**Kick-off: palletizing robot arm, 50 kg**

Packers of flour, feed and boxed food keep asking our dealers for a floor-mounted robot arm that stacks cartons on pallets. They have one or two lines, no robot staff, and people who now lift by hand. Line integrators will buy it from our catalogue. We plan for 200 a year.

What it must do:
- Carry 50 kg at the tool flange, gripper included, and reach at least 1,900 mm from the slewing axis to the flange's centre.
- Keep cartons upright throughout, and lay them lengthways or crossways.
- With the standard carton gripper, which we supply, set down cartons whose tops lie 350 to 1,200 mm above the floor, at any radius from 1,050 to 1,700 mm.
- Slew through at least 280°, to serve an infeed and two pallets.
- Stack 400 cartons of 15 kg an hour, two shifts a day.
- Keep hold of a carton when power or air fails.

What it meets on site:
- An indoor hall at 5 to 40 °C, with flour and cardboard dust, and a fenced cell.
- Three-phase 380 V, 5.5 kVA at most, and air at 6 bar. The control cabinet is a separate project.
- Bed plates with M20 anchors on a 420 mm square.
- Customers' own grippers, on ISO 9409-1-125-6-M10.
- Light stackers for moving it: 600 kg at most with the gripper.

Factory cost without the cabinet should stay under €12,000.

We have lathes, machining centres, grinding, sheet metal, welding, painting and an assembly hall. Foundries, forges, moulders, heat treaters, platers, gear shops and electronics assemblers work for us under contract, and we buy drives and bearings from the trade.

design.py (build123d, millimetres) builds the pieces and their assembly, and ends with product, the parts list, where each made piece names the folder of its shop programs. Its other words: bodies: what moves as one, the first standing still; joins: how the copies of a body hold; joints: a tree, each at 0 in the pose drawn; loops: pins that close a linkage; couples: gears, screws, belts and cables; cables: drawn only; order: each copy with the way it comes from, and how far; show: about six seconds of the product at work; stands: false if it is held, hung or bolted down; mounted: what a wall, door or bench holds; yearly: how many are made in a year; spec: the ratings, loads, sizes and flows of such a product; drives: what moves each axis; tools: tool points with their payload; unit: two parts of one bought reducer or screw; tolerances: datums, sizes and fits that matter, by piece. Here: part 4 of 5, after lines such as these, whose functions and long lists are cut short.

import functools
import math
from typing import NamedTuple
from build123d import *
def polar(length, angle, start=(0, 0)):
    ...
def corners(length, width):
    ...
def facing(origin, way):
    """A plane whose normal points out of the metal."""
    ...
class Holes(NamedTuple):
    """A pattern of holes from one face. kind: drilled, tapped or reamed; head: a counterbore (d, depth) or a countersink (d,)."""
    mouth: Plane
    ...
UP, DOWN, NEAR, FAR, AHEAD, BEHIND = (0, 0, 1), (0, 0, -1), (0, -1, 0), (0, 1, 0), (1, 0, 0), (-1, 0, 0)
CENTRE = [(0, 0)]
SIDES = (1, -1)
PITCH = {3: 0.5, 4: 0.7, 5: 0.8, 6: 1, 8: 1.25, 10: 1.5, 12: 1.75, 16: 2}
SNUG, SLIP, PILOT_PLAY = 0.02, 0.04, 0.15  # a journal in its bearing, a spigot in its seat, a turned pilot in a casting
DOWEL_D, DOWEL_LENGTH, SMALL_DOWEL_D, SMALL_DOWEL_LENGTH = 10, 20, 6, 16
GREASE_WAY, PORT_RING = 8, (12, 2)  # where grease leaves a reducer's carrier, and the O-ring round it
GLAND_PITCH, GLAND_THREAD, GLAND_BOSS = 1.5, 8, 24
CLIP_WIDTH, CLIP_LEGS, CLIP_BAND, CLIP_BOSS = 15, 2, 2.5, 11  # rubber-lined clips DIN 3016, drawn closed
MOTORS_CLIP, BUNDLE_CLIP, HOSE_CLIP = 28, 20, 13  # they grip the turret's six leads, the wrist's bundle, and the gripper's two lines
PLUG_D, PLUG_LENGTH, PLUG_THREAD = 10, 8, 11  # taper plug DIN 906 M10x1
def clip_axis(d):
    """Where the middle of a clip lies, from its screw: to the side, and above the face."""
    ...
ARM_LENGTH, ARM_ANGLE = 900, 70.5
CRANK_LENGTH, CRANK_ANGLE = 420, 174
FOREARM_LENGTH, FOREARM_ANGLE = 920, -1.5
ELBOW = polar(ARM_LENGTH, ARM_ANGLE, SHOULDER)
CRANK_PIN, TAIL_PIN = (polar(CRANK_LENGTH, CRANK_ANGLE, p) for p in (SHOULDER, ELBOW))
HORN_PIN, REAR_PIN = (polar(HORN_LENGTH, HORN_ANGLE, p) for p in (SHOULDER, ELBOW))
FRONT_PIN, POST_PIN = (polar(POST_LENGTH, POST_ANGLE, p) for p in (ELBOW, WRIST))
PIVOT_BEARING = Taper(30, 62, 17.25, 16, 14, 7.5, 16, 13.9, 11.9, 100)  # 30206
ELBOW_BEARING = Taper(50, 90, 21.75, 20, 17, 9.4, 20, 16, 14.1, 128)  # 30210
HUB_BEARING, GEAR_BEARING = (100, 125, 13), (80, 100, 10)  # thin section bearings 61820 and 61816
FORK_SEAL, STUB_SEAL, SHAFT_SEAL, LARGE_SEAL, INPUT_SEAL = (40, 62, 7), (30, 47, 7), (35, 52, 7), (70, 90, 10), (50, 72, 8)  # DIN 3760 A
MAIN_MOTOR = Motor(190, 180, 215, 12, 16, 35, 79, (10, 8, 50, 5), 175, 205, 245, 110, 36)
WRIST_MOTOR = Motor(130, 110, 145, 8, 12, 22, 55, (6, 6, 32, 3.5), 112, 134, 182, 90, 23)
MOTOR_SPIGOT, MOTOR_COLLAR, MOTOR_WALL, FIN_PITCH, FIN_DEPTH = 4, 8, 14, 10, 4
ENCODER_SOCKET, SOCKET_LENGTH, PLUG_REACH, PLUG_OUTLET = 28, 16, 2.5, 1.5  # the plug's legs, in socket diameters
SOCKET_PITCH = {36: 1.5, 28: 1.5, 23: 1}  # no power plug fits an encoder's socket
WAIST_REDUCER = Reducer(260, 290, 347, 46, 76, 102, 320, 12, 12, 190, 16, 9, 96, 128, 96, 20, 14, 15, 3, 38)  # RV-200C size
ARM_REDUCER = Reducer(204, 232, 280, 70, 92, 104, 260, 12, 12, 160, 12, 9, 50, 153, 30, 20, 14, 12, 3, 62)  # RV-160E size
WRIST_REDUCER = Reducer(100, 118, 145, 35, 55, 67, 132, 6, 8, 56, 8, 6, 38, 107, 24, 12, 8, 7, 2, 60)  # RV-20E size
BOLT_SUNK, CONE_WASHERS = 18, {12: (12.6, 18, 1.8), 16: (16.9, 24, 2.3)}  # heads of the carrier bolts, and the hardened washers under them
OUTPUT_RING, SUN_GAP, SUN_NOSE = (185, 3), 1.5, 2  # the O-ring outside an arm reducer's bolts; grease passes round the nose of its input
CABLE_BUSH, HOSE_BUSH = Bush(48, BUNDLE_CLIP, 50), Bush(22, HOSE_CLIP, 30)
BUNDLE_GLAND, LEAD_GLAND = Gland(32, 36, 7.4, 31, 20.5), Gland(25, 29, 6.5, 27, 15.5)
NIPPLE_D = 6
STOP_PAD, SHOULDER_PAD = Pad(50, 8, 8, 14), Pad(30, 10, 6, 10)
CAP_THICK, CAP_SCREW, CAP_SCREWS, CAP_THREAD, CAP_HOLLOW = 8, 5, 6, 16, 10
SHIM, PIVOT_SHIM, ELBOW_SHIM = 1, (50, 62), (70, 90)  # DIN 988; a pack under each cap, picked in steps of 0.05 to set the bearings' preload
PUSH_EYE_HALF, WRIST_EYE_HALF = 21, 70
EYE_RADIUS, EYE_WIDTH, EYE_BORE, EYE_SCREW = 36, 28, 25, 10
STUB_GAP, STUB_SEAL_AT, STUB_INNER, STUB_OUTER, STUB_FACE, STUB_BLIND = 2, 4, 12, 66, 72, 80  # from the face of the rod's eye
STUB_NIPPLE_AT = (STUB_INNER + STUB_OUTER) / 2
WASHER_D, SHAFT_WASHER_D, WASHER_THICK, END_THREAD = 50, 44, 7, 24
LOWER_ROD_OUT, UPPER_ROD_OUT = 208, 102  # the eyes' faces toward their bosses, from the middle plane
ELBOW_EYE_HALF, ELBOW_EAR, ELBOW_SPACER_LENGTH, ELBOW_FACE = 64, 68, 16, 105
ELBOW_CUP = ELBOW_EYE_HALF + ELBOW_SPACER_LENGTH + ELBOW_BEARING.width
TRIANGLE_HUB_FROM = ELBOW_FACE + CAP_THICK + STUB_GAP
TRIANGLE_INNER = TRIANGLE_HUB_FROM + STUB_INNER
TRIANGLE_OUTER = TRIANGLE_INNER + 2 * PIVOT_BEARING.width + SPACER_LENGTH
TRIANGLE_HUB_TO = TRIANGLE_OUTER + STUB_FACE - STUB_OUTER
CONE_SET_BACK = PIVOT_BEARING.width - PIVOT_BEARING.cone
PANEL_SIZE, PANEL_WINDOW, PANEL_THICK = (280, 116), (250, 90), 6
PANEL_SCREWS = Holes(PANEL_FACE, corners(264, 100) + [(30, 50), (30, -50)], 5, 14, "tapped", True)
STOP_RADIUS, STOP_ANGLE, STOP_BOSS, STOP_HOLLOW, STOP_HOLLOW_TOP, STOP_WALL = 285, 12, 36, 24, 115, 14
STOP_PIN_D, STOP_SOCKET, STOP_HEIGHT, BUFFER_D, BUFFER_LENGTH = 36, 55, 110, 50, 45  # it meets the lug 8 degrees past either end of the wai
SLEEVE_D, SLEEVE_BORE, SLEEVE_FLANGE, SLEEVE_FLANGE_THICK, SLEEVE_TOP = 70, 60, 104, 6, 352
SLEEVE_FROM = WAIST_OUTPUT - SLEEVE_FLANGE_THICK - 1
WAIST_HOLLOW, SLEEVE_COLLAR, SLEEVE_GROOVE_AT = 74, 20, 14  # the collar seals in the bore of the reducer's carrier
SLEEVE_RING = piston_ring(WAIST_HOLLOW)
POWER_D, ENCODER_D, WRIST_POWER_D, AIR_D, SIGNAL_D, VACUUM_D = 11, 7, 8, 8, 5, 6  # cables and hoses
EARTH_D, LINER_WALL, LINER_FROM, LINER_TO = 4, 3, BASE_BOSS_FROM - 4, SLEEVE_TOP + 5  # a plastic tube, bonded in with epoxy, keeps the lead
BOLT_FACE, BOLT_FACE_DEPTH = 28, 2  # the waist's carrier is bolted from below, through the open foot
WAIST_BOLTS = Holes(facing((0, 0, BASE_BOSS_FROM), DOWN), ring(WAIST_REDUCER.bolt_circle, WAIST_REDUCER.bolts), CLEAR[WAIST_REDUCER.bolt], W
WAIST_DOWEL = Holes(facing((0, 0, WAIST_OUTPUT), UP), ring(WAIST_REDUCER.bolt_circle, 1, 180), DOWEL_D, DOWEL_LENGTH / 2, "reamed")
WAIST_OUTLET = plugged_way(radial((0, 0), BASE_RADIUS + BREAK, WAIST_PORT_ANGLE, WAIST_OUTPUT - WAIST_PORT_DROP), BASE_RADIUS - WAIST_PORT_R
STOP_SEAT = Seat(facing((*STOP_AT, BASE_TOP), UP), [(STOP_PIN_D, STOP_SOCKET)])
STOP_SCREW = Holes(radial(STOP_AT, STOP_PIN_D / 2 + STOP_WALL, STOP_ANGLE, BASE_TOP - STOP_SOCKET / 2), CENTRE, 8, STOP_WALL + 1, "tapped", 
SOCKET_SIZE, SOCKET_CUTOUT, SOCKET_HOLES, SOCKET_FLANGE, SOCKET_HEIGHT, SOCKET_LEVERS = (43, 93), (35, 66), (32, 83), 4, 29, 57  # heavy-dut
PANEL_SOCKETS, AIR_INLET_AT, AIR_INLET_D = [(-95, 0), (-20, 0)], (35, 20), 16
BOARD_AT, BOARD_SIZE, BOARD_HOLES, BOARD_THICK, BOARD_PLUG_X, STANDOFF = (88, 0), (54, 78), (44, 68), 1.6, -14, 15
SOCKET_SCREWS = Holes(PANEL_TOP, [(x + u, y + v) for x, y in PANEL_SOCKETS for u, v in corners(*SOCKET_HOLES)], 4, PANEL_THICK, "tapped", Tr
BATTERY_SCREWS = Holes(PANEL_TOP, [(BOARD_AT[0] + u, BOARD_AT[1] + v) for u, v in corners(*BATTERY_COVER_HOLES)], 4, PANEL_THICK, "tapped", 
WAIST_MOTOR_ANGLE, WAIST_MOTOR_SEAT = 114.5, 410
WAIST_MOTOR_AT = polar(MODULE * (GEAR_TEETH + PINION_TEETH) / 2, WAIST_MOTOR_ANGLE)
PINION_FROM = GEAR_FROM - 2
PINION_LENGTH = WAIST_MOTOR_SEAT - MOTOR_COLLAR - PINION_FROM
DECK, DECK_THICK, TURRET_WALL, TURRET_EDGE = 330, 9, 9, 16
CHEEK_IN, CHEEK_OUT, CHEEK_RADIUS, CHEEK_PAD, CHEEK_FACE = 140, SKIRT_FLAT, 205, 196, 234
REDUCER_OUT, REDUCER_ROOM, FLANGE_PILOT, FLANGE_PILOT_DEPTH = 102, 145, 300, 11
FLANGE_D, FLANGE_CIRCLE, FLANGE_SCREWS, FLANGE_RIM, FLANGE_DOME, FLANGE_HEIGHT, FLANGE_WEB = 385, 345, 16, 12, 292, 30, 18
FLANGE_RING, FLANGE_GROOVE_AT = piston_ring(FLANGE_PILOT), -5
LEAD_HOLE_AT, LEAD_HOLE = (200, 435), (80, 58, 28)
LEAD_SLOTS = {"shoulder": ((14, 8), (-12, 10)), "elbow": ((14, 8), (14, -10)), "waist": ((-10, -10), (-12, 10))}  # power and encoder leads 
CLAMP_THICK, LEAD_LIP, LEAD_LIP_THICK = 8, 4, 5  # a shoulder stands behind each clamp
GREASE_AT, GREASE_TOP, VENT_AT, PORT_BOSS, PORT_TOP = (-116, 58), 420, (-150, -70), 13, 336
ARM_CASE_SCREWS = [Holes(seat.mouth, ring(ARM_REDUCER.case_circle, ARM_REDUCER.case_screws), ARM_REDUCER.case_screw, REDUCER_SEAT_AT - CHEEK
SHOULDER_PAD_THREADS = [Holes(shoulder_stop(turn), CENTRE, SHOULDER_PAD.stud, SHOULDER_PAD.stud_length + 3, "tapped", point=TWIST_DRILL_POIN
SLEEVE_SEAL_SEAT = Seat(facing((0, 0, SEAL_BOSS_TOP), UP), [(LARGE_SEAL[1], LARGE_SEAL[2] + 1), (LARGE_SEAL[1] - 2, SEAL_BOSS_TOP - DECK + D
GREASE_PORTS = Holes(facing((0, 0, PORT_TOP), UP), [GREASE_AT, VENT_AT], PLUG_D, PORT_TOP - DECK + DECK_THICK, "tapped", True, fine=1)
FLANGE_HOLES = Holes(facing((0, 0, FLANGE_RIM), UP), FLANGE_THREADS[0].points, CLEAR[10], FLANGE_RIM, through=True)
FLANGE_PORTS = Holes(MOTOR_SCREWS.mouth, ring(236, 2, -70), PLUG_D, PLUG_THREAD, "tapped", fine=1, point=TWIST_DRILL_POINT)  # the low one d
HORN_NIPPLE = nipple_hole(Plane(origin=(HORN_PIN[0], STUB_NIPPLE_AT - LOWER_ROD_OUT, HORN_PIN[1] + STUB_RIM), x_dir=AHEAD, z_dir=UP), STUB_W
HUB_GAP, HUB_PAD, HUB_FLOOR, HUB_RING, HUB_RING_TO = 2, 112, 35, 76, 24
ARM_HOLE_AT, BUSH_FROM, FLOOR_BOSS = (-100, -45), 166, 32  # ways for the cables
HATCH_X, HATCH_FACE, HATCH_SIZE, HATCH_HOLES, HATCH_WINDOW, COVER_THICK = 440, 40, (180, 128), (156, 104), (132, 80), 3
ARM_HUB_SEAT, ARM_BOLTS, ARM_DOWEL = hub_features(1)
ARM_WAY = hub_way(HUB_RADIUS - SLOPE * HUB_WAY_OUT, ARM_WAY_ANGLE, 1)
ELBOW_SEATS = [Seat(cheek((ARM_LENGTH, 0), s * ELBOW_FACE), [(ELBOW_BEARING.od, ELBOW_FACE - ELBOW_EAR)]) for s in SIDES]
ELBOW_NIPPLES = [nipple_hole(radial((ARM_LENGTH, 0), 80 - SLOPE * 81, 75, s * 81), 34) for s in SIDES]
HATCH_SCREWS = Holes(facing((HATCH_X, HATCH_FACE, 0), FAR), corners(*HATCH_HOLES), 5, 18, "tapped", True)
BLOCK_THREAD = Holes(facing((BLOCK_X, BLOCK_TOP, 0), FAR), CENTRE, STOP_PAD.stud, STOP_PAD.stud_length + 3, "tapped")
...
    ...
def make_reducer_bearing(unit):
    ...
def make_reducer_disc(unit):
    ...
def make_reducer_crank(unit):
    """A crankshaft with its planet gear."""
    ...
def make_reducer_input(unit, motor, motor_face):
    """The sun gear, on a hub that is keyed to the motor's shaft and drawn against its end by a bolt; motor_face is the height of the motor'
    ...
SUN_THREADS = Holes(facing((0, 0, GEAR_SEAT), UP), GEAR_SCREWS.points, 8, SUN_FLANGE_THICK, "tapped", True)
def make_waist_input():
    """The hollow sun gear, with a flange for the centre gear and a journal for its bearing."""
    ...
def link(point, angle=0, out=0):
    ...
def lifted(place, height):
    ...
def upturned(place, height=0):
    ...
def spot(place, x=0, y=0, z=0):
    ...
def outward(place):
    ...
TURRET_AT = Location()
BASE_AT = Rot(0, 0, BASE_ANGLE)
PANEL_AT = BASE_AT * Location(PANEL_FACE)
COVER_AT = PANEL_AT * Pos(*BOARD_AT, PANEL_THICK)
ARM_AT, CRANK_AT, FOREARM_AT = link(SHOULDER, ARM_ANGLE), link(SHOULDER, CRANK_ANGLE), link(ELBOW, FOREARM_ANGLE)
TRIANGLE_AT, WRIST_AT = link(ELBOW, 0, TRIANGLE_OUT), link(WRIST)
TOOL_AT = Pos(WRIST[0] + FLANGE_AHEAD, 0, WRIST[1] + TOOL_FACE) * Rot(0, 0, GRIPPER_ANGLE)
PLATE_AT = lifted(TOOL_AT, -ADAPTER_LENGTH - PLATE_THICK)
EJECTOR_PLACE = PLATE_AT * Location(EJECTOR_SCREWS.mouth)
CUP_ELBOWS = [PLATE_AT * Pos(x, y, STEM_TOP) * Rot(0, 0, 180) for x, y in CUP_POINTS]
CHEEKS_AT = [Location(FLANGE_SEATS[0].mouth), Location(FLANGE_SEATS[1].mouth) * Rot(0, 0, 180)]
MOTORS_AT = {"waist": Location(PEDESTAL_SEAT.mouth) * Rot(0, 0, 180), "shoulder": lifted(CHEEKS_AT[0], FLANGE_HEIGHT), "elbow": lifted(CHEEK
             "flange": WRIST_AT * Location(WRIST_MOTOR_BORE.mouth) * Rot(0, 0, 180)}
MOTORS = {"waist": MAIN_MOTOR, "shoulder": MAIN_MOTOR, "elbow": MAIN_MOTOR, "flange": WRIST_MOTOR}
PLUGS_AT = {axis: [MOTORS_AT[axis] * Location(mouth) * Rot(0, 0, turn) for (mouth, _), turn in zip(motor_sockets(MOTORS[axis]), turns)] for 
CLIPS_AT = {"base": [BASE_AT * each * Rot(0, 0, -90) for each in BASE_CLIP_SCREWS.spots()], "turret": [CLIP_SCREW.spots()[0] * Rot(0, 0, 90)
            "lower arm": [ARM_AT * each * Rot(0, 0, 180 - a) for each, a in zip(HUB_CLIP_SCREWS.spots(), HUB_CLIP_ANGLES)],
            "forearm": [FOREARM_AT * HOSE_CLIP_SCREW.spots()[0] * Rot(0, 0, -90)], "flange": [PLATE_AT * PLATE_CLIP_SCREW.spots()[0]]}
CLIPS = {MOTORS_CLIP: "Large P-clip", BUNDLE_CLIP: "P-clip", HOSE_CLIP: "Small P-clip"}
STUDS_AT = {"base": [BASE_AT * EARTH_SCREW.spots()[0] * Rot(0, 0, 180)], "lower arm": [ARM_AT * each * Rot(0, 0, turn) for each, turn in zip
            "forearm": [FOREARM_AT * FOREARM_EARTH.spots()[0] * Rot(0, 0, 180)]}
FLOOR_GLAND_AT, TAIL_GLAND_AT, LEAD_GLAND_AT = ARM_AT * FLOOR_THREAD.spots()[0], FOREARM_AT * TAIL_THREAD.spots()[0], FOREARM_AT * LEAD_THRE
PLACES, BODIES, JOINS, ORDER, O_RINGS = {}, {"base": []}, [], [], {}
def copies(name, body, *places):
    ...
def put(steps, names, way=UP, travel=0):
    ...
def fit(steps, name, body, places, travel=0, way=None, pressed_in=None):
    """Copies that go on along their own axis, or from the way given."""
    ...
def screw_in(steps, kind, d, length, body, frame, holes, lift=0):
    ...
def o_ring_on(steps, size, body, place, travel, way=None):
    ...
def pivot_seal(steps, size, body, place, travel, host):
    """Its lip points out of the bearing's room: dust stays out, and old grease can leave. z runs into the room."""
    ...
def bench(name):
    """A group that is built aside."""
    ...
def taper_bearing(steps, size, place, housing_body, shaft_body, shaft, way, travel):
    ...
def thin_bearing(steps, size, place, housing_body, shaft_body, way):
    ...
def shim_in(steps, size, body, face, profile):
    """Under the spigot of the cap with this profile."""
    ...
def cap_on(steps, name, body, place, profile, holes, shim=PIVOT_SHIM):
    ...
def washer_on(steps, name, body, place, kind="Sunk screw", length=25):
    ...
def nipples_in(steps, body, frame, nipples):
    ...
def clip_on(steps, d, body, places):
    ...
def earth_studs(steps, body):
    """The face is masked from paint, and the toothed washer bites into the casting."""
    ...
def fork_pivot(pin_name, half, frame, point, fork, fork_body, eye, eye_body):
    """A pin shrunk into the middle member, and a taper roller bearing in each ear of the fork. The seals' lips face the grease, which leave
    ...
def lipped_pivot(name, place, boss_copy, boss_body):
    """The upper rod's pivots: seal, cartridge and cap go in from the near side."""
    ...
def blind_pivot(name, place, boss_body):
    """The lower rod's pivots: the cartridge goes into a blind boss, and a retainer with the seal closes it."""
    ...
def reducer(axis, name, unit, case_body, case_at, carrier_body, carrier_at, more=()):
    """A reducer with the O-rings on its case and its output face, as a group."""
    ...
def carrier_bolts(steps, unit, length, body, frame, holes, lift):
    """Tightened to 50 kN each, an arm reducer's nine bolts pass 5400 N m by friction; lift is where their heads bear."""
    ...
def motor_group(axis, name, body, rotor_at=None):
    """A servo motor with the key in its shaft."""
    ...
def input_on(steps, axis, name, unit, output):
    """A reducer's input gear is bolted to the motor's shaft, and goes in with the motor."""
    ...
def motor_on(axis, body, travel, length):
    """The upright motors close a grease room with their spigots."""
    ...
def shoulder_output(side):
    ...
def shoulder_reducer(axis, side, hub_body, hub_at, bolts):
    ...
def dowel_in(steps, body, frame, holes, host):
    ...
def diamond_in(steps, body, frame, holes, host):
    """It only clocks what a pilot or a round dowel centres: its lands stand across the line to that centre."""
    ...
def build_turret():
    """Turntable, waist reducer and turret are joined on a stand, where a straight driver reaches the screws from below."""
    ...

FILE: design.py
def build_waist():
    """The base is bolted to the carrier through its open foot, before it is set down."""
    steps, turret = bench("waist"), "Turret-1"
    base = fit(steps, "Base", "base", [BASE_AT])
    stop_at, sleeve_at = BASE_AT * Location(STOP_SEAT.mouth), lifted(BASE_AT, SLEEVE_FROM)
    pin = fit(steps, "Stop pin", "base", [stop_at], STOP_SOCKET + 5)
    screw_in(steps, "Set screw", STOP_SCREW.d, 12, "base", BASE_AT, STOP_SCREW, 12 - STOP_WALL - PILOT_PLAY / 2)
    fit(steps, "Stop sleeve", "base", [lifted(stop_at, STOP_HEIGHT - BUFFER_LENGTH)], BUFFER_LENGTH + 5, pressed_in=pin)
    fit(steps, "Screw plug", "base", [BASE_AT * WAIST_OUTLET[0].spots(-1)[0]], 15)
    earth_studs(steps, "base")
    sleeve = fit(steps, "Cable sleeve", "base", [sleeve_at], 30)
    JOINS.append([fit(steps, "Sleeve liner", "base", [Pos(0, 0, LINER_FROM)], LINER_TO - LINER_FROM), sleeve, "glue"])
    o_ring_on(steps, SLEEVE_RING, "base", lifted(sleeve_at, SLEEVE_GROOVE_AT), SLEEVE_LENGTH)
    screw_in(steps, "Sunk screw", 5, 20, "base", sleeve_at, SLEEVE_HOLES)
    diamond_in(steps, "base", BASE_AT, WAIST_DOWEL, base)
    put(steps, ["@turret"], UP, 200)
    carrier_bolts(steps, WAIST_REDUCER, 55, "base", BASE_AT, WAIST_BOLTS, CONE_WASHERS[WAIST_REDUCER.bolt][2] - BOLT_FACE_DEPTH)
    for d, place in zip((MOTORS_CLIP, BUNDLE_CLIP), CLIPS_AT["base"]):
        clip_on(steps, d, "base", [place])
    put(ORDER, ["@waist"])
    fit(ORDER, "Seal 70x90", "turret", [upturned(Location(SLEEVE_SEAL_SEAT.mouth), -1)], 30, UP, turret)
    fit(ORDER, "Screw plug", "turret", GREASE_PORTS.spots()[1:], 15)
    fit(ORDER, "Grease tube", "turret", GREASE_PORTS.spots()[:1], 15)
    fit(ORDER, "Grease nipple", "turret", [Pos(*GREASE_AT, GREASE_TOP)], 15)
    clip_on(ORDER, BUNDLE_CLIP, "turret", CLIPS_AT["turret"])
    for side in SIDES:
        fit(ORDER, "Lead clamp", "turret", [link(LEAD_HOLE_AT, 0, side * (CHEEK_OUT - TURRET_WALL + CLAMP_THICK / 2) - CLAMP_THICK / 2)], 20, (0, -side, 0), turret)
    for holes in SHOULDER_PAD_THREADS:
        fit(ORDER, "Shoulder pad", "turret", holes.spots(), 15)

def build_shoulder():
    flange_thick, sunk = ARM_REDUCER.flange_to - ARM_REDUCER.flange_from, ARM_REDUCER.length - BOLT_SUNK
    put(ORDER, shoulder_reducer("shoulder", 0, "lower arm", ARM_AT, ARM_BOLTS), NEAR, 160)
    screw_in(ORDER, "Screw", 12, 50, "turret", TURRET_AT, ARM_CASE_SCREWS[0], flange_thick)
    steps = bench("lower arm")
    arm = fit(steps, "Lower arm", "lower arm", [ARM_AT])
    diamond_in(steps, "lower arm", ARM_AT, ARM_DOWEL, arm)
    fit(steps, "Screw plug", "lower arm", [ARM_AT * ARM_WAY[0].spots(-1)[0]], 15)
    fit(steps, "Cable bush", "lower arm", [ARM_AT * Location(facing((BUSH_FROM + CABLE_BUSH.length, *ARM_HOLE_AT), BEHIND))], CABLE_BUSH.length + 5, pressed_in=arm)
    fit(steps, "Bundle gland", "lower arm", [FLOOR_GLAND_AT], 15)
    clip_on(steps, BUNDLE_CLIP, "lower arm", CLIPS_AT["lower arm"])
    earth_studs(steps, "lower arm")
    ORDER.append({"put": ["@lower arm"], "path": [[0, 14, 0], [0, 0, 400]]})
    carrier_bolts(ORDER, ARM_REDUCER, 120, "lower arm", ARM_AT, ARM_BOLTS, sunk)
    steps = bench("crank")
    crank = fit(steps, "Crank", "crank", [CRANK_AT])
    diamond_in(steps, "crank", CRANK_AT, CRANK_DOWEL, crank)
    fit(steps, "Screw plug", "crank", [CRANK_AT * CRANK_WAY[0].spots(-1)[0]], 15)
    # The hub bearing is pressed onto the crank; its outer ring floats in the arm, and its large clearance takes up the two seats' offset.
    JOINS.append([thin_bearing(steps, 61820, lifted(ARM_AT, HUB_GAP + 1), "lower arm", "crank", NEAR), crank, "press"])
    ORDER.append({"put": ["@crank"], "path": [[0, 18, 0], [-700, 0, 0]]})
    put(ORDER, shoulder_reducer("elbow", 1, "crank", CRANK_AT, CRANK_BOLTS), FAR, 160)
    screw_in(ORDER, "Screw", 12, 50, "turret", TURRET_AT, ARM_CASE_SCREWS[1], flange_thick)
    carrier_bolts(ORDER, ARM_REDUCER, 120, "crank", CRANK_AT, CRANK_BOLTS, sunk)
    for side, (axis, face) in enumerate(zip(("shoulder", "elbow"), CHEEKS_AT)):
        steps = bench(f"{axis} flange")
        flange = fit(steps, "Shoulder flange", "turret", [face])
        fit(steps, "Seal 50x72", "turret", [upturned(face, INPUT_SEAL_BACK)], 35, pressed_in=flange)
        o_ring_on(steps, FLANGE_RING, "turret", upturned(face, FLANGE_GROOVE_AT), 12)
        fit(steps, "Screw plug", "turret", [face * each for each in FLANGE_PORTS.spots()], 15)
        put(ORDER, [f"@{axis} flange"], outward(face), 40)
        screw_in(ORDER, "Screw", 10, 25, "turret", face, FLANGE_HOLES)
        input_on(motor_group(axis, "Main motor", "turret"), axis, "Arm reducer", ARM_REDUCER, shoulder_output(side))
        motor_on(axis, "turret", MAIN_MOTOR.shaft_length + 40, 35)
    pinion_at = Pos(*WAIST_MOTOR_AT, PINION_FROM) * Rot(0, 0, WAIST_MOTOR_ANGLE)
    steps = motor_group("waist", "Main motor", "turret", lifted(pinion_at, PINION_LENGTH + MOTOR_COLLAR))
    fit(steps, "Pinion", "waist rotor", [pinion_at], MAIN_MOTOR.shaft_length, DOWN)
    washer_on(steps, "Shaft washer", "waist rotor", upturned(pinion_at), length=60)
    motor_on("waist", "turret", 135, 35)
    nipples_in(ORDER, "crank", CRANK_AT, CRANK_NIPPLES)


def build_elbow():
    steps = bench("forearm")
    forearm = fit(steps, "Forearm", "forearm", [FOREARM_AT])
    fit(steps, "Bundle gland", "forearm", [TAIL_GLAND_AT], 15)
    fit(steps, "Lead gland", "forearm", [LEAD_GLAND_AT], 15)
    fit(steps, "Hose bush", "forearm", [FOREARM_AT * HOSE_WAY.spots(1 - HOSE_BUSH.length)[0]], HOSE_BUSH.length + 5, pressed_in=forearm)
    clip_on(steps, HOSE_CLIP, "forearm", CLIPS_AT["forearm"])
    earth_studs(steps, "forearm")
    put(ORDER, ["@forearm"], UP, 250)
    shaft = fit(ORDER, "Elbow shaft", "forearm", [FOREARM_AT], SHAFT_HALF + ELBOW_FACE + 5, pressed_in=forearm)
    ears = [ARM_AT * Location(seat.mouth) for seat in ELBOW_SEATS]
    fit(ORDER, "Elbow spacer", "forearm", [lifted(ears[1], ELBOW_EYE_HALF - ELBOW_FACE)], 120)
    for ear in ears:
        fit(ORDER, "Seal 70x90", "lower arm", [lifted(ear, ELBOW_EAR - ELBOW_FACE)], 120, pressed_in="Lower arm-1")
        taper_bearing(ORDER, 30210, upturned(ear, ELBOW_CUP - ELBOW_FACE), "lower arm", "forearm", shaft, outward(ear), 110)
    shim_in(ORDER, ELBOW_SHIM, "lower arm", ears[0], ELBOW_RETAINER)
    steps = bench("elbow retainer")
    retainer = fit(steps, "Elbow retainer", "lower arm", [ears[0]])
    pivot_seal(steps, SHAFT_SEAL, "lower arm", upturned(ears[0], CAP_THICK - 2), 15, retainer)
    put(ORDER, ["@elbow retainer"], NEAR, 90)
    screw_in(ORDER, "Painted screw", CAP_SCREW, 20, "lower arm", ears[0], ELBOW_CAP_HOLES)
    nipples_in(ORDER, "lower arm", ARM_AT, ELBOW_NIPPLES)
    for holes in PORT_SCREWS:
        fit(ORDER, "Port cover", "forearm", [FOREARM_AT * Location(holes.mouth)], 10)
        screw_in(ORDER, "Button screw", 5, 12, "forearm", FOREARM_AT, holes, COVER_THICK)
    hub, steps = link(ELBOW), bench("triangle")
    triangle = fit(steps, "Triangle", "triangle", [TRIANGLE_AT])
    pivot_seal(steps, SHAFT_SEAL, "triangle", lifted(hub, TRIANGLE_HUB_FROM + STUB_SEAL_AT), STUB_FACE, triangle)
    nipples_in(steps, "triangle", TRIANGLE_AT, TRIANGLE_NIPPLES)
    put(ORDER, ["@triangle"], NEAR, 80)
    taper_bearing(ORDER, 30206, lifted(hub, TRIANGLE_INNER), "triangle", "forearm", shaft, NEAR, 70)
    fit(ORDER, "Spacer", "forearm", [lifted(hub, TRIANGLE_INNER + PIVOT_BEARING.width)], 50)
    taper_bearing(ORDER, 30206, upturned(hub, TRIANGLE_OUTER), "triangle", "forearm", shaft, NEAR, 30)
    cap_on(ORDER, "Elbow cap", "lower arm", ears[1], ELBOW_CAP, ELBOW_CAP_HOLES, ELBOW_SHIM)  # until now, the shaft's far end stood on the anvil
    washer_on(ORDER, "Shaft washer", "forearm", lifted(hub, TRIANGLE_OUTER - CONE_SET_BACK))
    cap_on(ORDER, "Stub cap", "triangle", lifted(hub, TRIANGLE_HUB_TO), STUB_CAP, STUB_CAP_HOLES)
    rod = fit(ORDER, "Push rod", "push rod", [link(CRANK_PIN, ARM_ANGLE)], 150, BEHIND)
    fork_pivot("Push pin", PUSH_EYE_HALF, CRANK_AT, (CRANK_LENGTH, 0), "Crank-1", "crank", rod, "push rod")
    fork_pivot("Push pin", PUSH_EYE_HALF, FOREARM_AT, TAIL, forearm, "forearm", rod, "push rod")
    nipples_in(ORDER, "forearm", FOREARM_AT, TAIL_NIPPLES)
    fit(ORDER, "Stop pad", "forearm", [FOREARM_AT * TAIL_STOP_THREAD.spots()[0]], 20)
    fit(ORDER, "Stop pad", "lower arm", [ARM_AT * BLOCK_THREAD.spots()[0]], 20)
    fit(ORDER, "Hatch cover", "lower arm", [ARM_AT * Location(HATCH_SCREWS.mouth)], 10)
    screw_in(ORDER, "Screw", 5, 16, "lower arm", ARM_AT, HATCH_SCREWS, COVER_THICK)


def build_wrist():
    output = lifted(MOTORS_AT["flange"], WRIST_OUTPUT - WRIST_MOTOR_SEAT)
    unit = reducer("flange", "Wrist reducer", WRIST_REDUCER, "wrist", output * Rot(0, 0, 22.5), "flange", lifted(TOOL_AT, TOOL_THICK - TOOL_SOCKET))
    steps = bench("tool flange")
    flange = fit(steps, "Tool flange", "flange", [TOOL_AT])
    diamond_in(steps, "flange", TOOL_AT, TOOL_KEY, flange)
    diamond_in(steps, "flange", TOOL_AT, TOOL_DOWEL, flange)
    fit(steps, "Screw plug", "flange", [TOOL_AT * TOOL_OUTLET.spots()[0]], 15)
    steps = bench("wrist")
    wrist = fit(steps, "Wrist body", "wrist", [WRIST_AT])
    put(steps, unit, DOWN, 100)
    screw_in(steps, "Screw", 6, 35, "wrist", WRIST_AT, WRIST_CASE_SCREWS, WRIST_REDUCER.flange_to - WRIST_REDUCER.flange_from)
    put(steps, ["@tool flange"], DOWN, 15)
    screw_in(steps, "Screw", 8, 25, "flange", TOOL_AT, TOOL_BOLTS, -TOOL_BOLTS.head[1])
    nipples_in(steps, "wrist", WRIST_AT, [*WRIST_NIPPLES, POST_NIPPLE, WRIST_DRIVE_NIPPLE])
    put(ORDER, ["@wrist"], AHEAD, 150)
    fork_pivot("Wrist pin", WRIST_EYE_HALF, WRIST_AT, (0, 0), wrist, "wrist", "Forearm-1", "forearm")
    input_on(motor_group("flange", "Wrist motor", "wrist"), "flange", "Wrist reducer", WRIST_REDUCER, output)
    motor_on("flange", "wrist", 260, 25)


def build_levelling():
    upper = [link(p, 0, UPPER_ROD_OUT) for p in (FRONT_PIN, POST_PIN)]
    lower = [upturned(link(p, 0, LOWER_ROD_OUT)) for p in (HORN_PIN, REAR_PIN)]
    lipped_pivot("front pivot", upper[0], "Triangle-1", "triangle")
    lipped_pivot("post pivot", upper[1], "Wrist body-1", "wrist")
    blind_pivot("horn pivot", lower[0], "turret")
    blind_pivot("rear pivot", lower[1], "triangle")
    nipples_in(ORDER, "turret", TURRET_AT, [HORN_NIPPLE])
    fit(ORDER, "Upper rod", "upper rod", [link(FRONT_PIN, FOREARM_ANGLE, UPPER_ROD_OUT - EYE_WIDTH / 2)], EYE_WIDTH + 5, FAR)
    fit(ORDER, "Lower rod", "lower rod", [link(HORN_PIN, ARM_ANGLE, LOWER_ROD_OUT + EYE_WIDTH / 2)], EYE_WIDTH + 5)
    for body, places in (("upper rod", upper), ("lower rod", lower)):
        for place in places:
            washer_on(ORDER, "Eye washer", body, upturned(place, -EYE_WIDTH), "Painted screw")


def build_connector_plate():
    steps = bench("connector plate")
    fit(steps, "Connector plate", "base", [PANEL_AT])
    fit(steps, "Air union", "base", [PANEL_AT * Pos(*AIR_INLET_AT, PANEL_THICK)], 25)
    fit(steps, "Lock nut", "base", [upturned(PANEL_AT * Pos(*AIR_INLET_AT))], 25)
    for name, point in zip(("Power socket", "Signal socket"), PANEL_SOCKETS):
        fit(steps, name, "base", [PANEL_AT * Pos(*point, PANEL_THICK)], 20)
    screw_in(steps, "Screw", 4, 8, "base", PANEL_AT, SOCKET_SCREWS, SOCKET_FLANGE)
    put(ORDER, ["@connector plate"], outward(PANEL_AT), 50)
    screw_in(ORDER, "Screw", 5, 16, "base", BASE_AT, PANEL_SCREWS, PANEL_THICK)
    steps, pillars = bench("battery"), [upturned(COVER_AT * Pos(*p)) for p in corners(*BOARD_HOLES)]
    fit(steps, "Battery cover", "base", [COVER_AT])
    fit(steps, "Standoff", "base", pillars, 12)
    fit(steps, "Button screw M3x8", "base", [upturned(each, -COVER_THICK) for each in pillars], 12)
    fit(steps, "Battery board", "base", [upturned(COVER_AT, -STANDOFF)], 12)
    fit(steps, "Button screw M3x8", "base", [lifted(each, STANDOFF + BOARD_THICK) for each in pillars], 12)
    put(ORDER, ["@battery"], outward(PANEL_AT), 50)
    screw_in(ORDER, "Screw", 4, 8, "base", PANEL_AT, BATTERY_SCREWS, COVER_THICK)


def build_gripper():
    adapter = fit(ORDER, "Adapter", "flange", [TOOL_AT], 20, DOWN)
    dowel_in(ORDER, "flange", TOOL_AT, ADAPTER_KEY, adapter)
    screw_in(ORDER, "Screw", 10, 30, "flange", TOOL_AT, ADAPTER_HOLES)
    stems = [PLATE_AT * Pos(*p) for p in CUP_POINTS]
    for k, stem in enumerate(stems, 1):
        steps, foot = bench(f"cup {k}"), lifted(stem, -STEM_BELOW)
        fit(steps, "Cup stem", "flange", [stem])
        fit(steps, "Lock nut", "flange", [lifted(stem, -NUT_THICK)], STEM_TOP + 5)
        put(steps, copies("Cup fitting", "flange", foot) + copies("Suction cup", "flange", foot), DOWN, 15)
    steps = bench("gripper")
    fit(steps, "Gripper plate", "flange", [PLATE_AT])
    for k in range(len(stems)):
        put(steps, [f"@cup {k + 1}"], DOWN, STEM_TOP + 5)
    fit(steps, "Lock nut", "flange", [lifted(each, PLATE_THICK) for each in stems], STEM_ABOVE + 5)
    fit(steps, "Push-in elbow", "flange", CUP_ELBOWS, 10)
    fit(steps, "Ejector", "flange", [EJECTOR_PLACE], EJECTOR_SIZE[2])
    screw_in(steps, "Screw", 4, 40, "flange", PLATE_AT, EJECTOR_SCREWS, EJECTOR_SIZE[2] - 10)
    clip_on(steps, HOSE_CLIP, "flange", CLIPS_AT["flange"])
    put(ORDER, ["@gripper"], DOWN, 70)
    screw_in(ORDER, "Screw", 8, 25, "flange", TOOL_AT, ADAPTER_THREADS, PLATE_THICK)


for stage in (build_turret, build_waist, build_shoulder, build_elbow, build_wrist, build_levelling, build_connector_plate, build_gripper):
    stage()

# ================================================================ the harness; inside
CABLE_BEND = 3.5  # in diameters


def cable(d, finish, way):
    """A cable along straight runs with round bends; the way lists its corners as (body, point)."""
    points = [Vector(p) for _, p in way]
    runs = [(b - a).normalized() for a, b in zip(points, points[1:])]
    through = [(way[0][0], points[0], runs[0])]
    for (body, _), corner, before, after in zip(way[1:], points[1:], runs, runs[1:]):
        reach = CABLE_BEND * d * math.tan(math.radians(before.get_angle(after)) / 2)
        bend = [(body, corner - before * reach, before), (body, corner + after * reach, after)] if reach > 4 else [(body, corner, (before + after).normalized())]
        through += [each for each in bend if (each[1] - through[-1][1]).length > 4]
    through.append((way[-1][0], points[-1], runs[-1]))
    return {"d": d, "finish": finish, "through": [[body, [round(v, 2) for v in p], [round(v, 4) for v in run]] for body, p, run in through]}


def beside(way, offset):
    """The way of one cable of a bundle, which starts this far from the bundle's middle."""
    points = [Vector(p) for _, p in way]
    runs = [(b - a).normalized() for a, b in zip(points, points[1:])]
    offset, moved = Vector(offset), []
    for (body, _), corner, before, after in zip(way, points, runs[:1] + runs, runs + runs[-1:]):
        mitre = before + after
        moved.append((body, corner + offset - before * (offset.dot(mitre) / before.dot(mitre))))
        offset -= mitre * (2 * offset.dot(mitre) / mitre.dot(mitre))
    return moved


def on(body, frame, points):
    return [(body, spot(frame, *p)) for p in points]


def through_clip(body, k, d, *runs):
    """Points on a clip's axis, this far before and behind its middle."""
    aside, high = clip_axis(d)
    return on(body, CLIPS_AT[body][k], [(aside, run, high) for run in runs])


def along(body, place, *runs):
    return on(body, place, [(0, 0, run) for run in runs])


def from_panel(u, v, depth):
    return on("base", PANEL_AT, [(u, v, PANEL_THICK - depth - run) for run in (0, 36)])


def from_socket(socket, u, v):
    return from_panel(PANEL_SOCKETS[socket][0] + u, v, SOCKET_BACK)


def into_plug(axis, which, body, straight):
    d = motor_sockets(MOTORS[axis])[which][1]
    return [(body, spot(PLUGS_AT[axis][which], PLUG_OUTLET * d + run, 0, PLUG_REACH * d)) for run in (straight, 0)]


def into_terminal(body, k, straight):
    return on(body, STUDS_AT[body][k], [(TERMINAL_REACH + run, 0, TOOTHED_WASHER[2] + TERMINAL_BARREL / 2) for run in (straight, -4)])


# Each bundle is clipped under the base's roof, lies in an open coil there, and rises free through the sleeve to its clamp on the turret.
# It is laid untwisted with the waist at mid-range: 160 degrees each way on 1.3 and 1.1 m are under 150 degrees a metre, and the cable is sold for 180.
MOTORS_RISER, BUNDLE_RISER = (-12, 0), (15, 0)
MOTORS_COIL = [(0, 120, 45), (95, 80, 55), (125, -20, 75), (85, -105, 90), (-25, -105, 105)]
MOTORS_BUNDLE = [("turret", (*MOTORS_RISER, SLEEVE_TOP)), ("base", (*MOTORS_RISER, 45))] + on("base", BASE_AT, MOTORS_COIL) + through_clip("base", 0, MOTORS_CLIP, 45, -35)
MOTORS_LAY, MOTORS_TURNS = (6.4, 10.4), {"shoulder": 270, "elbow": 30, "waist": 150}  # the power leads lie inside, each with its encoder lead in the next groove


def turret_lead(axis, which, contact, outside, straight):
    """From the connector plate, up the sleeve and out through a cheek to a motor on the turret."""
    side, hole = -1 if axis == "shoulder" else 1, LEAD_SLOTS[axis][which]
    (_, riser), *coil = beside(MOTORS_BUNDLE, polar(MOTORS_LAY[which], MOTORS_TURNS[axis] + 60 * which))
    x, z = LEAD_HOLE_AT[0] + hole[0], LEAD_HOLE_AT[1] + hole[1]
    way = [("turret", p) for p in ((riser.X, riser.Y, z), (x, side * (CHEEK_IN + 35), z), (x, side * outside, z))]
    return cable((POWER_D, ENCODER_D)[which], "black rubber", from_socket(which, *contact) + coil[::-1] + way + into_plug(axis, which, "turret", straight))


# The wrist's bundle is gripped on both sides of each joint, and only the loop between two grips bends. Its braided sleeve is left out
BUNDLE_COIL = [(-40, -150, 110), (95, -150, 95), (150, -70, 50), (100, -15, 25)]
SHOULDER_LOOP = [(125, 425), (125, 510)]  # it straightens as the lower arm leans back
ELBOW_LOOP = [(795, -75, -38), (795, -75, 28)]  # in the fork; it straightens as the forearm folds down
(_, CLIP_IN), (_, CLIP_OUT) = through_clip("turret", 0, BUNDLE_CLIP, 45, -52)
TO_ARM = (through_clip("base", 1, BUNDLE_CLIP, -35, 45) + on("base", BASE_AT, BUNDLE_COIL) + [("base", (*BUNDLE_RISER, 25))]
          + [("turret", p) for p in ((*BUNDLE_RISER, 410), (65, 22, 410), CLIP_IN, CLIP_OUT, CLIP_OUT + Vector(0, 0, 76), *[(x, CLIP_OUT.Y, z) for x, z in SHOULDER_LOOP])]
          + through_clip("lower arm", 0, BUNDLE_CLIP, -55) + through_clip("lower arm", 1, BUNDLE_CLIP, -55, 22) + on("lower arm", ARM_AT, [(x, *ARM_HOLE_AT) for x in (135, 235, 290)]))
TO_FOREARM = (along("lower arm", FLOOR_GLAND_AT, -130, 73) + on("forearm", ARM_AT, ELBOW_LOOP) + along("forearm", TAIL_GLAND_AT, 62, -72) + on("forearm", FOREARM_AT, [(-20, 80, 0)]))
WRIST_LEADS = [beside(TO_ARM + TO_FOREARM + on("forearm", FOREARM_AT, [(420, 55, 0)]), (u, 0, v)) for u, v in corners(8.6, 8.6)]


def to_wrist_motor(which, shift):
    """Out through the gland in the forearm's far wall, and in a loop round the wrist's pivot."""
    x, y = PORTS[2][0], PORTS[2][1] + shift
    return on("forearm", FOREARM_AT, [(640, y + 15, -5), (x, y, -5), (x, y, -150)]) + on("wrist", WRIST_AT, [(-60, 5 + 70 * which, -180)]) + into_plug("flange", which, "wrist", 60)


HOSE_LOOP = [(-45, -135, 40), (-130, -160, 75), (-150, -225, 85), (-100, -258, 25)]
HOSE_BUNDLE = (along("forearm", FOREARM_AT * HOSE_WAY.spots()[0], -130, 13) + through_clip("forearm", 0, HOSE_CLIP, 42) + on("wrist", WRIST_AT, HOSE_LOOP) + through_clip("flange", 0, HOSE_CLIP, 55, -15))


def to_ejector(port, shift):
    """Between a clip under the forearm and one on the gripper's plate, air hose and lead hang in a free loop."""
    return beside(HOSE_BUNDLE, (0, shift, 0)) + along("flange", EJECTOR_PLACE * Location(EJECTOR_PORTS[port][0]), 14, 0)


def vacuum_hose(elbow, cup):
    mouth = EJECTOR_PLACE * Location(EJECTOR_PORTS["rear" if cup[0] < 0 else "front", math.copysign(1, cup[1])][0])
    if cup[0] < 0:
        way = [spot(mouth), spot(mouth, 0, 0, 30), spot(elbow, cup[0] - EJECTOR_AT[0] + EJECTOR_SIZE[0] / 2 + 30, 0, ELBOW_HEIGHT)]
    else:
        way = [spot(mouth), spot(mouth, 0, 0, 27), spot(PLATE_AT, -5, math.copysign(53, cup[1]), PLATE_THICK + HOSE_HEIGHT), spot(elbow, 45, 0, ELBOW_HEIGHT)]
    return cable(VACUUM_D, "black plastic", [("flange", p) for p in (*way, spot(elbow, ELBOW_REACH - 6, 0, ELBOW_HEIGHT))])


def panel_link(d, finish, start, end):
    """A short lead between two places behind the connector plate."""
    return cable(d, finish, [("base", spot(PANEL_AT, *p)) for p in (start, (*start[:2], -55), (*end[:2], -55), end)])


def earth_lead(way):
    return cable(EARTH_D, "yellow plastic", way)


HARNESS = [
    turret_lead("shoulder", 0, (-8, 4), 275, 40),
    turret_lead("shoulder", 1, (-8, -8), 330, 50),
    turret_lead("elbow", 0, (8, 4), 275, 40),
    turret_lead("elbow", 1, (8, -8), 330, 50),
    turret_lead("waist", 0, (-8, 18), 300, 70),
    turret_lead("waist", 1, (-8, 8), 280, 60),
    cable(WRIST_POWER_D, "black rubber", from_socket(0, 8, 18) + WRIST_LEADS[0] + to_wrist_motor(0, -3.5)),
    cable(ENCODER_D, "black rubber", from_socket(1, 8, 8) + WRIST_LEADS[1] + to_wrist_motor(1, 4)),
    cable(AIR_D, "light grey plastic", from_panel(*AIR_INLET_AT, UNION_BACK) + WRIST_LEADS[2] + to_ejector("air", -2.5)),
    cable(SIGNAL_D, "light grey plastic", from_socket(1, -8, 22) + WRIST_LEADS[3] + to_ejector("lead", 4)),
    *[vacuum_hose(elbow, cup) for elbow, cup in zip(CUP_ELBOWS, CUP_POINTS)],
    panel_link(SIGNAL_D, "red plastic", (BOARD_AT[0] + BOARD_PLUG_X, 0, PANEL_THICK - STANDOFF - BOARD_THICK - 7), (PANEL_SOCKETS[1][0] + 8, 22, PANEL_THICK - SOCKET_BACK)),
    panel_link(6, "black rubber", *[(u + 8, 29, PANEL_THICK - SOCKET_BACK) for u, _ in PANEL_SOCKETS]),
    earth_lead(from_panel(PANEL_SOCKETS[0][0], -27, SOCKET_BACK)[:1] + into_terminal("base", 0, 19)),
    earth_lead(from_socket(0, -8, -10) + TO_ARM + into_terminal("lower arm", 0, 30)),
    earth_lead(into_terminal("lower arm", 1, 30)[::-1] + TO_FOREARM + into_terminal("forearm", 0, 60)),
]

# ================================================================ the parts list
GREEN, BLACK, RUBBER = "#7db51b paint", "black paint", "rubber NBR"
IRON, CAST_LIGHT, LIGHT, SHEET, C45, PIN_STEEL, GEAR_STEEL = "ductile iron", "aluminium A356", "aluminium 6061-T6", "mild steel S235", "steel C45", "alloy steel 42CrMo4", "case-hardening steel 16MnCr5"
# The foundry solution treats and ages the A356 castings to T6 (yield 165 MPa) before they are machined. That has no step here
MADE = {
    "Base": (IRON, BLACK), "Turntable": (IRON, GREEN), "Turret": (IRON, GREEN), "Shoulder flange": (CAST_LIGHT, BLACK), "Lower arm": (CAST_LIGHT, GREEN), "Crank": (CAST_LIGHT, GREEN),
    "Forearm": (CAST_LIGHT, GREEN), "Push rod": (IRON, GREEN), "Lower rod": (IRON, GREEN), "Upper rod": (IRON, GREEN), "Triangle": (IRON, GREEN), "Wrist body": (CAST_LIGHT, GREEN),
    "Fork cap": (LIGHT, BLACK), "Stub cap": (LIGHT, BLACK), "Elbow cap": (LIGHT, BLACK), "Stub retainer": (LIGHT, GREEN), "Elbow retainer": (LIGHT, GREEN),
    "Spacer": (C45, "ground steel"), "Elbow spacer": (C45, "ground steel"), "Push pin": (PIN_STEEL, "ground steel"), "Wrist pin": (PIN_STEEL, "ground steel"),
    "Stub pin": (PIN_STEEL, "ground steel"), "Elbow shaft": (PIN_STEEL, "ground steel"), "Eye washer": (C45, GREEN), "Shaft washer": (C45, "blackened steel"),
    "Cable sleeve": (C45, "ground steel"), "Centre gear": (GEAR_STEEL, "steel"), "Pinion": (GEAR_STEEL, "steel"), "Tool flange": (C45, "blackened steel"), "Adapter": (LIGHT, "aluminium"),
    "Port cover": (SHEET, GREEN), "Hatch cover": (SHEET, GREEN), "Connector plate": (SHEET, "zinc steel"), "Gripper plate": (LIGHT, "aluminium"), "Battery board": ("FR4", "green plastic"),
    "Lead clamp": (RUBBER, "black rubber"), "Battery cover": (SHEET, BLACK), "Stop pin": (PIN_STEEL, "zinc steel"),
}
STANDARDS = {"Screw": "ISO4762 {} 12.9", "Sunk screw": "ISO10642 {}", "Painted screw": "ISO10642 {}", "Button screw": "ISO7380 {}", "Set screw": "ISO4026 {}"}


def bought(name, material, finish, grams, *threads, **more):
    return {"bought": name, "material": material, "finish": finish, "grams": grams, **({"threads": list(threads)} if threads else {}), **more}


def thread(male, d, pitch, mouth, start, end):
    return {"male": male, "d": d, "pitch": pitch, "from": [round(v, 3) for v in spot(Location(mouth), z=start)], "to": [round(v, 3) for v in spot(Location(mouth), z=end)]}


def tapped(holes):
    return [thread(False, holes.d, holes.pitch, each, 0, -holes.depth) for each in holes.spots()]


def motor_parts(name, motor, sold_as, grams):
    parts = {"housing": ("aluminium", BLACK), "stator": ("electrical steel and copper", "copper"), "rotor": ("steel and magnets", "steel"), "bearing": ("bearing steel", "ground steel"), "brake": ("steel", "zinc steel"), "encoder": ("plastic", "black plastic")}
    threads = {"housing": [thread(True, d, SOCKET_PITCH[d], mouth, 3, SOCKET_LENGTH) for mouth, d in motor_sockets(motor)],
               "rotor": tapped(Holes(facing((0, 0, -motor.shaft_length), DOWN), CENTRE, motor_end_thread(motor), END_THREAD))}
    return {f"{name} {part}": bought(sold_as, *parts[part], weight, *threads.get(part, [])) for part, weight in zip(parts, grams)}

def reducer_parts(name, sold_as, grams, **threads):
    return {f"{name} {part}": bought(sold_as, "hardened steel", "ground steel", weight, *threads.get(part, [])) for part, weight in zip(("case", "main bearing", "carrier", "disc", "crankshaft", "input"), grams)}


def taper_parts(size, bearing, cup, cone):
    name = f"taper roller bearing {size}, {bearing.bore} x {bearing.od} x {bearing.width}"
    return {f"Bearing {size} {part}": bought(name, "bearing steel 100Cr6", "ground steel", grams) for part, grams in (("cup", cup), ("cone", cone))}


def thin_parts(size, bearing, kind, kilonewtons, grams):
    name = "thin section bearing {} x {} x {}, radial, {}, {} kN".format(*bearing, kind, kilonewtons)
    return {f"Bearing {size} {part}": bought(name, "bearing steel", "brass" if part == "balls" else "ground steel", weight) for part, weight in zip(("outer ring", "inner ring", "balls"), grams)}


CUP_SOLD_AS = "vacuum suction cup 120 mm, flat, nitrile, G1/4 male, 380 N"
PIECES = {
    **{name: {"folder": name.lower().replace(" ", "_"), "material": material, "finish": finish} for name, (material, finish) in MADE.items()},
    **{name: {"bought": STANDARDS[name.rpartition(" ")[0]].format(name.split()[-1]), "finish": GREEN if "Painted" in name else "blackened steel"} for name in PLACES if name.rpartition(" ")[0] in STANDARDS},
    **motor_parts("Main motor", MAIN_MOTOR, "AC servo motor 190 frame, 4 kW, 380 V, 25.5 N m at 1500 rpm, 3000 rpm at most, with 24 V brake, shaft seal, thermal protector and absolute encoder", (4400, 7000, 4000, 400, 1300, 150)),
    **motor_parts("Wrist motor", WRIST_MOTOR, "AC servo motor 130 frame, 1 kW, 380 V, 4.8 N m at 2000 rpm, 3000 rpm at most, with 24 V brake, shaft seal, thermal protector and absolute encoder", (1600, 2200, 1300, 110, 550, 120)),
    **reducer_parts("Waist reducer", "hollow cycloidal reducer RV-200C size, 1960 N m, ratio 34.86", (12900, 1500, 19500, 4500, 100, 2800), input=tapped(SUN_THREADS), carrier=tapped(carrier_threads(WAIST_REDUCER))),
    **reducer_parts("Arm reducer", "cycloidal reducer RV-160E size, 1568 N m, ratio 129, with keyed input", (7200, 900, 9400, 2800, 280, 900)),
    **reducer_parts("Wrist reducer", "cycloidal reducer RV-20E size, 167 N m, ratio 57, with keyed input", (1600, 150, 1900, 290, 40, 250), carrier=tapped(carrier_threads(WRIST_REDUCER))),
    **taper_parts(30206, PIVOT_BEARING, 76, 154), **taper_parts(30210, ELBOW_BEARING, 178, 362),
    **thin_parts(61820, HUB_BEARING, "2RS sealed and greased for life, clearance C4", 18.3, (141.9, 126.9, 37.7)), **thin_parts(61816, GEAR_BEARING, "open", 15, (69.8, 62.5, 19.3)),
    **{f"Seal {size[0]}x{size[1]}": bought("rotary shaft seal {} x {} x {}, type A, nbr".format(*size), "rubber", "black rubber", grams)
       for size, grams in ((FORK_SEAL, 27.1), (STUB_SEAL, 15.8), (SHAFT_SEAL, 17.9), (LARGE_SEAL, 55.3), (INPUT_SEAL, 37.1))},
    **{f"Key {motor.key[0]}x{motor.key[1]}": bought("parallel key DIN6885 A {} x {} x {}, steel C45".format(*motor.key), C45, "bright steel", grams) for motor, grams in ((MAIN_MOTOR, 30), (WRIST_MOTOR, 8.7))},
    **{f"Plug M{d}": bought(f"angled circular servo plug M{d} x {SOCKET_PITCH[d]}, keyed, with cord grip, {rating}", "zinc", BLACK, grams, thread(False, d, SOCKET_PITCH[d], Plane.XY, 3, SOCKET_LENGTH))
       for d, rating, grams in ((MAIN_MOTOR.power_socket, "500 V 40 A", 220), (WRIST_MOTOR.power_socket, "500 V 20 A", 90), (ENCODER_SOCKET, "125 V 5 A", 120))},
    **{name: {"bought": f"ORING {name.split()[-1]}"} for name in O_RINGS},
    **{f"Shim {d}x{od}": bought(f"shim ring {d} x {od} x {SHIM}, steel, DIN 988", "steel strip, cold rolled", "steel", grams) for (d, od), grams in ((PIVOT_SHIM, 8.2), (ELBOW_SHIM, 19.5))},
    **{f"Conical washer M{d}": bought("conical spring washer for cap screws M{}, {} x {} x {}, hardened".format(d, *size), "spring steel", "blackened steel", grams) for (d, size), grams in zip(CONE_WASHERS.items(), (1.8, 4.1))},
    "Dowel": {"bought": f"ISO2338 {DOWEL_D}x{DOWEL_LENGTH}"},
    "Small dowel": {"bought": f"ISO2338 {SMALL_DOWEL_D}x{SMALL_DOWEL_LENGTH}"},
    **{name: bought(f"diamond locating pin {d} x {length}, straight, hardened and ground, shank p6, head f7", "hardened steel", "ground steel", grams)
       for name, d, length, grams in (("Diamond pin", DOWEL_D, DOWEL_LENGTH, 9.5), ("Small diamond pin", SMALL_DOWEL_D, SMALL_DOWEL_LENGTH, 2.8))},
    "Grease nipple": bought("cone-head grease nipple M6 x 1, 7 across flats", "zinc steel", "zinc steel", 3.1, thread(True, NIPPLE_D, 1, Plane.XY, -5.5, 0)),
    "Screw plug": bought("taper screw plug DIN906 M10x1, steel, hexagon socket 5", SHEET, "blackened steel", 3.9, thread(True, PLUG_D, 1, Plane.XY, 0, -PLUG_LENGTH)),
    "Grease tube": bought("grease nipple extension M10x1 taper to M6, 84 long", "brass", "brass", 105, thread(True, 10, 1, Plane.XY, 0, -8), thread(False, NIPPLE_D, 1, Plane.XY.offset(GREASE_TOP - PORT_TOP), 0, -8)),
    **{name: bought("stop pad {} x {}, polyurethane on a steel plate, stud M{}".format(*pad), "steel", "#77713c plastic", grams, thread(True, pad.stud, PITCH[pad.stud], Plane.XY, 0, -pad.stud_length))
       for name, pad, grams in (("Stop pad", STOP_PAD, 55), ("Shoulder pad", SHOULDER_PAD, 22))},
    "Stop sleeve": bought(f"polyurethane buffer sleeve {BUFFER_D} x {BUFFER_LENGTH}", "polyurethane rubber", "black rubber", 52),
    **{name: bought("rubber grommet sleeve {} x {} x {}, slit".format(*bush), "rubber", "black rubber", grams)
       for name, bush, grams in (("Cable bush", CABLE_BUSH, 95), ("Hose bush", HOSE_BUSH, 9))},
    **{name: bought(f"cable gland M{gland.thread} x {GLAND_PITCH}, with an insert for {leads} leads, IP68", "brass", "nickel", grams, thread(True, gland.thread, GLAND_PITCH, Plane.XY, 0, -GLAND_THREAD))
       for name, gland, leads, grams in (("Bundle gland", BUNDLE_GLAND, 5, 130), ("Lead gland", LEAD_GLAND, 2, 80))},
    **{name: bought(f"rubber-lined steel cable clip {d} mm, band {CLIP_WIDTH} wide, M6", "zinc steel", "zinc steel", grams) for (d, name), grams in zip(CLIPS.items(), (21, 16, 12))},
    "Sleeve liner": bought(f"polyamide tube {SLEEVE_BORE} x {LINER_WALL}, {LINER_TO - LINER_FROM} long", "PA6", "white plastic", 125),
    "Standoff": bought(f"hexagon standoff M3 x {STANDOFF}, female-female, {STANDOFF_FLATS} across flats, brass", "brass", "brass", 2.6, *[thread(False, 3, 0.5, Plane.XY, end, STANDOFF / 2) for end in (0, STANDOFF)]),
    "Power socket": bought("heavy-duty bulkhead connector size 10B, keyed, 12 poles and earth, 500 V 40 A", "aluminium", "grey paint", 190),
    "Signal socket": bought("heavy-duty bulkhead connector size 10B, keyed, 42 poles and earth, 250 V 10 A", "aluminium", "grey paint", 170),
    "Ring terminal": bought("bare ring terminal 6 mm2, M6", "copper, tinned", "tin", 2.1),
    "Spring washer": bought("spring lock washer M6, DIN 7980, square section, {} x {} x {}".format(*SPRING_WASHER), "zinc steel", "zinc steel", 0.5),
    "Toothed washer": bought("serrated lock washer M6, DIN 6798 A, {} x {} x {}".format(*TOOTHED_WASHER), "zinc steel", "zinc steel", 0.35),
    "Air union": bought("push-in bulkhead union M16x1, 8 mm tube, 10 bar", "brass", "nickel", 38, thread(True, AIR_INLET_D, 1, Plane.XY, 0, -UNION_BACK)),
    "Lock nut": bought("hex lock nut M16x1, 19 across flats, 2.5 high", "brass", "nickel", 2.6, thread(False, STEM_D, 1, Plane.XY, 0, NUT_THICK)),
    "Cup stem": bought("level compensator M16x1, stroke 15, with flow check valve, G1/4 and G1/8 ports", "stainless steel 304", "stainless steel", 80, thread(True, STEM_D, 1, Plane.XY, STEM_TOP, -STEM_GUIDE),
                       thread(False, CUP_THREAD, 1.337, Plane.XY, -STEM_BELOW, 11 - STEM_BELOW), thread(False, ELBOW_THREAD, 0.907, Plane.XY, STEM_TOP, STEM_TOP - 8)),
    "Cup fitting": bought(CUP_SOLD_AS, "brass", "nickel", 25.9, thread(True, CUP_THREAD, 1.337, Plane.XY, 0, CUP_THREAD_LENGTH)),
    "Suction cup": bought(CUP_SOLD_AS, "nitrile rubber", "black rubber", 76, flexible=True),
    "Push-in elbow": bought("push-in elbow G1/8, 6 mm tube, swivelling, 10 bar", "brass", "black plastic", 13, thread(True, ELBOW_THREAD, 0.907, Plane.XY, 0, -ELBOW_THREAD_LENGTH)),
    "Ejector": bought("compact vacuum ejector with normally open valve 24 V 2 W, non-return valve, filter and vacuum switch, 6 bar", "aluminium", "aluminium", 210),
}


def hinge(name, on, moves, point, axis=FAR, **more):
    return {"name": name, "type": "hinge", "on": on, "moves": moves, "at": list(point) if len(point) == 3 else [point[0], 0, point[1]], "axis": list(axis), **more}


def at_side(point, out=0):
    return [point[0], -out, point[1]]


LOWER_ROD_PLANE, UPPER_ROD_PLANE = LOWER_ROD_OUT - STUB_NIPPLE_AT, UPPER_ROD_OUT + STUB_NIPPLE_AT

if __name__ == "__main__":
    base = make_base()
    turntable = make_turntable()
    turret = make_turret()
    shoulder_flange = make_shoulder_flange()
    lower_arm = make_lower_arm()
    crank = make_crank()
    forearm = make_forearm()
    push_rod = make_push_rod()
    lower_rod = make_lower_rod()
    upper_rod = make_upper_rod()
    triangle = make_triangle()
    wrist_body = make_wrist_body()
    fork_cap = make_fork_cap()
    stub_cap = make_stub_cap()
    elbow_cap = make_elbow_cap()
    stub_retainer = make_stub_retainer()
    elbow_retainer = make_elbow_retainer()
    spacer = make_spacer()
    elbow_spacer = make_elbow_spacer()
    push_pin = make_push_pin()
    wrist_pin = make_wrist_pin()
    stub_pin = make_stub_pin()
    elbow_shaft = make_elbow_shaft()
    eye_washer = make_eye_washer()
    shaft_washer = make_shaft_washer()
    cable_sleeve = make_cable_sleeve()
    centre_gear = make_centre_gear()
    pinion = make_pinion()
    tool_flange = make_tool_flange()
    adapter = make_adapter()
    port_cover = make_port_cover()
    hatch_cover = make_hatch_cover()
    connector_plate = make_connector_plate()
    gripper_plate = make_gripper_plate()
    battery_board = make_battery_board()
    lead_clamp = make_lead_clamp()
    battery_cover = make_battery_cover()
    stop_pin = make_stop_pin()
    screw_plug = make_screw_plug()
    main_motor_housing = make_motor_housing(MAIN_MOTOR)
    main_motor_stator = make_motor_stator(MAIN_MOTOR)
    main_motor_rotor = make_motor_rotor(MAIN_MOTOR)
    main_motor_bearing = make_motor_bearing(MAIN_MOTOR)
    main_motor_brake = make_motor_brake(MAIN_MOTOR)
    main_motor_encoder = make_motor_encoder(MAIN_MOTOR)
    wrist_motor_housing = make_motor_housing(WRIST_MOTOR)
    wrist_motor_stator = make_motor_stator(WRIST_MOTOR)
    wrist_motor_rotor = make_motor_rotor(WRIST_MOTOR)
    wrist_motor_bearing = make_motor_bearing(WRIST_MOTOR)
    wrist_motor_brake = make_motor_brake(WRIST_MOTOR)
    wrist_motor_encoder = make_motor_encoder(WRIST_MOTOR)
    waist_reducer_case = make_reducer_case(WAIST_REDUCER)
    waist_reducer_main_bearing = make_reducer_bearing(WAIST_REDUCER)
    waist_reducer_carrier = make_reducer_carrier(WAIST_REDUCER)
    waist_reducer_disc = make_reducer_disc(WAIST_REDUCER)
    waist_reducer_crankshaft = make_reducer_crank(WAIST_REDUCER)
    waist_reducer_input = make_waist_input()
    arm_reducer_case = make_reducer_case(ARM_REDUCER)
    arm_reducer_main_bearing = make_reducer_bearing(ARM_REDUCER)
    arm_reducer_carrier = make_reducer_carrier(ARM_REDUCER)
    arm_reducer_disc = make_reducer_disc(ARM_REDUCER)
    arm_reducer_crankshaft = make_reducer_crank(ARM_REDUCER)
    arm_reducer_input = make_reducer_input(ARM_REDUCER, MAIN_MOTOR, CHEEK_FACE + FLANGE_HEIGHT - REDUCER_OUT)
    wrist_reducer_case = make_reducer_case(WRIST_REDUCER)
    wrist_reducer_main_bearing = make_reducer_bearing(WRIST_REDUCER)
    wrist_reducer_carrier = make_reducer_carrier(WRIST_REDUCER)
    wrist_reducer_disc = make_reducer_disc(WRIST_REDUCER)
    wrist_reducer_crankshaft = make_reducer_crank(WRIST_REDUCER)
    wrist_reducer_input = make_reducer_input(WRIST_REDUCER, WRIST_MOTOR, WRIST_MOTOR_SEAT - WRIST_OUTPUT)
    bearing_30206_cup = make_taper_cup(PIVOT_BEARING)
    bearing_30206_cone = make_taper_cone(PIVOT_BEARING)
    bearing_30210_cup = make_taper_cup(ELBOW_BEARING)
    bearing_30210_cone = make_taper_cone(ELBOW_BEARING)
    bearing_61820_outer_ring = make_thin_ring(HUB_BEARING, True, sealed=True)
    bearing_61820_inner_ring = make_thin_ring(HUB_BEARING, False)
    bearing_61820_balls = make_thin_balls(HUB_BEARING)
    bearing_61816_outer_ring = make_thin_ring(GEAR_BEARING, True)
    bearing_61816_inner_ring = make_thin_ring(GEAR_BEARING, False)
    bearing_61816_balls = make_thin_balls(GEAR_BEARING)
    seal_40x62 = make_seal(FORK_SEAL)
    seal_30x47 = make_seal(STUB_SEAL)
    seal_35x52 = make_seal(SHAFT_SEAL)
    seal_70x90 = make_seal(LARGE_SEAL)
    seal_50x72 = make_seal(INPUT_SEAL)
    key_10x8 = make_key(MAIN_MOTOR)
    key_6x6 = make_key(WRIST_MOTOR)
    plug_m36 = make_motor_plug(MAIN_MOTOR.power_socket)
    plug_m28 = make_motor_plug(ENCODER_SOCKET)
    plug_m23 = make_motor_plug(WRIST_MOTOR.power_socket)
    o_ring_69x3 = make_o_ring(*O_RINGS["O-ring 69x3"])
    o_ring_285x3 = make_o_ring(*O_RINGS["O-ring 285x3"])
    o_ring_227x3 = make_o_ring(*O_RINGS["O-ring 227x3"])
    o_ring_295x3 = make_o_ring(*O_RINGS["O-ring 295x3"])
    o_ring_175x2_5 = make_o_ring(*O_RINGS["O-ring 175x2.5"])
    o_ring_115x2 = make_o_ring(*O_RINGS["O-ring 115x2"])
    o_ring_105x2_5 = make_o_ring(*O_RINGS["O-ring 105x2.5"])
    o_ring_185x3 = make_o_ring(*OUTPUT_RING)
    o_ring_12x2 = make_o_ring(*PORT_RING)
    shim_50x62 = make_shim(PIVOT_SHIM)
    shim_70x90 = make_shim(ELBOW_SHIM)
    conical_washer_m12 = make_flat_ring(*CONE_WASHERS[12])
    conical_washer_m16 = make_flat_ring(*CONE_WASHERS[16])
    dowel = make_dowel(DOWEL_D, DOWEL_LENGTH)
    small_dowel = make_dowel(SMALL_DOWEL_D, SMALL_DOWEL_LENGTH)
    diamond_pin = make_diamond_pin(DOWEL_D, DOWEL_LENGTH)
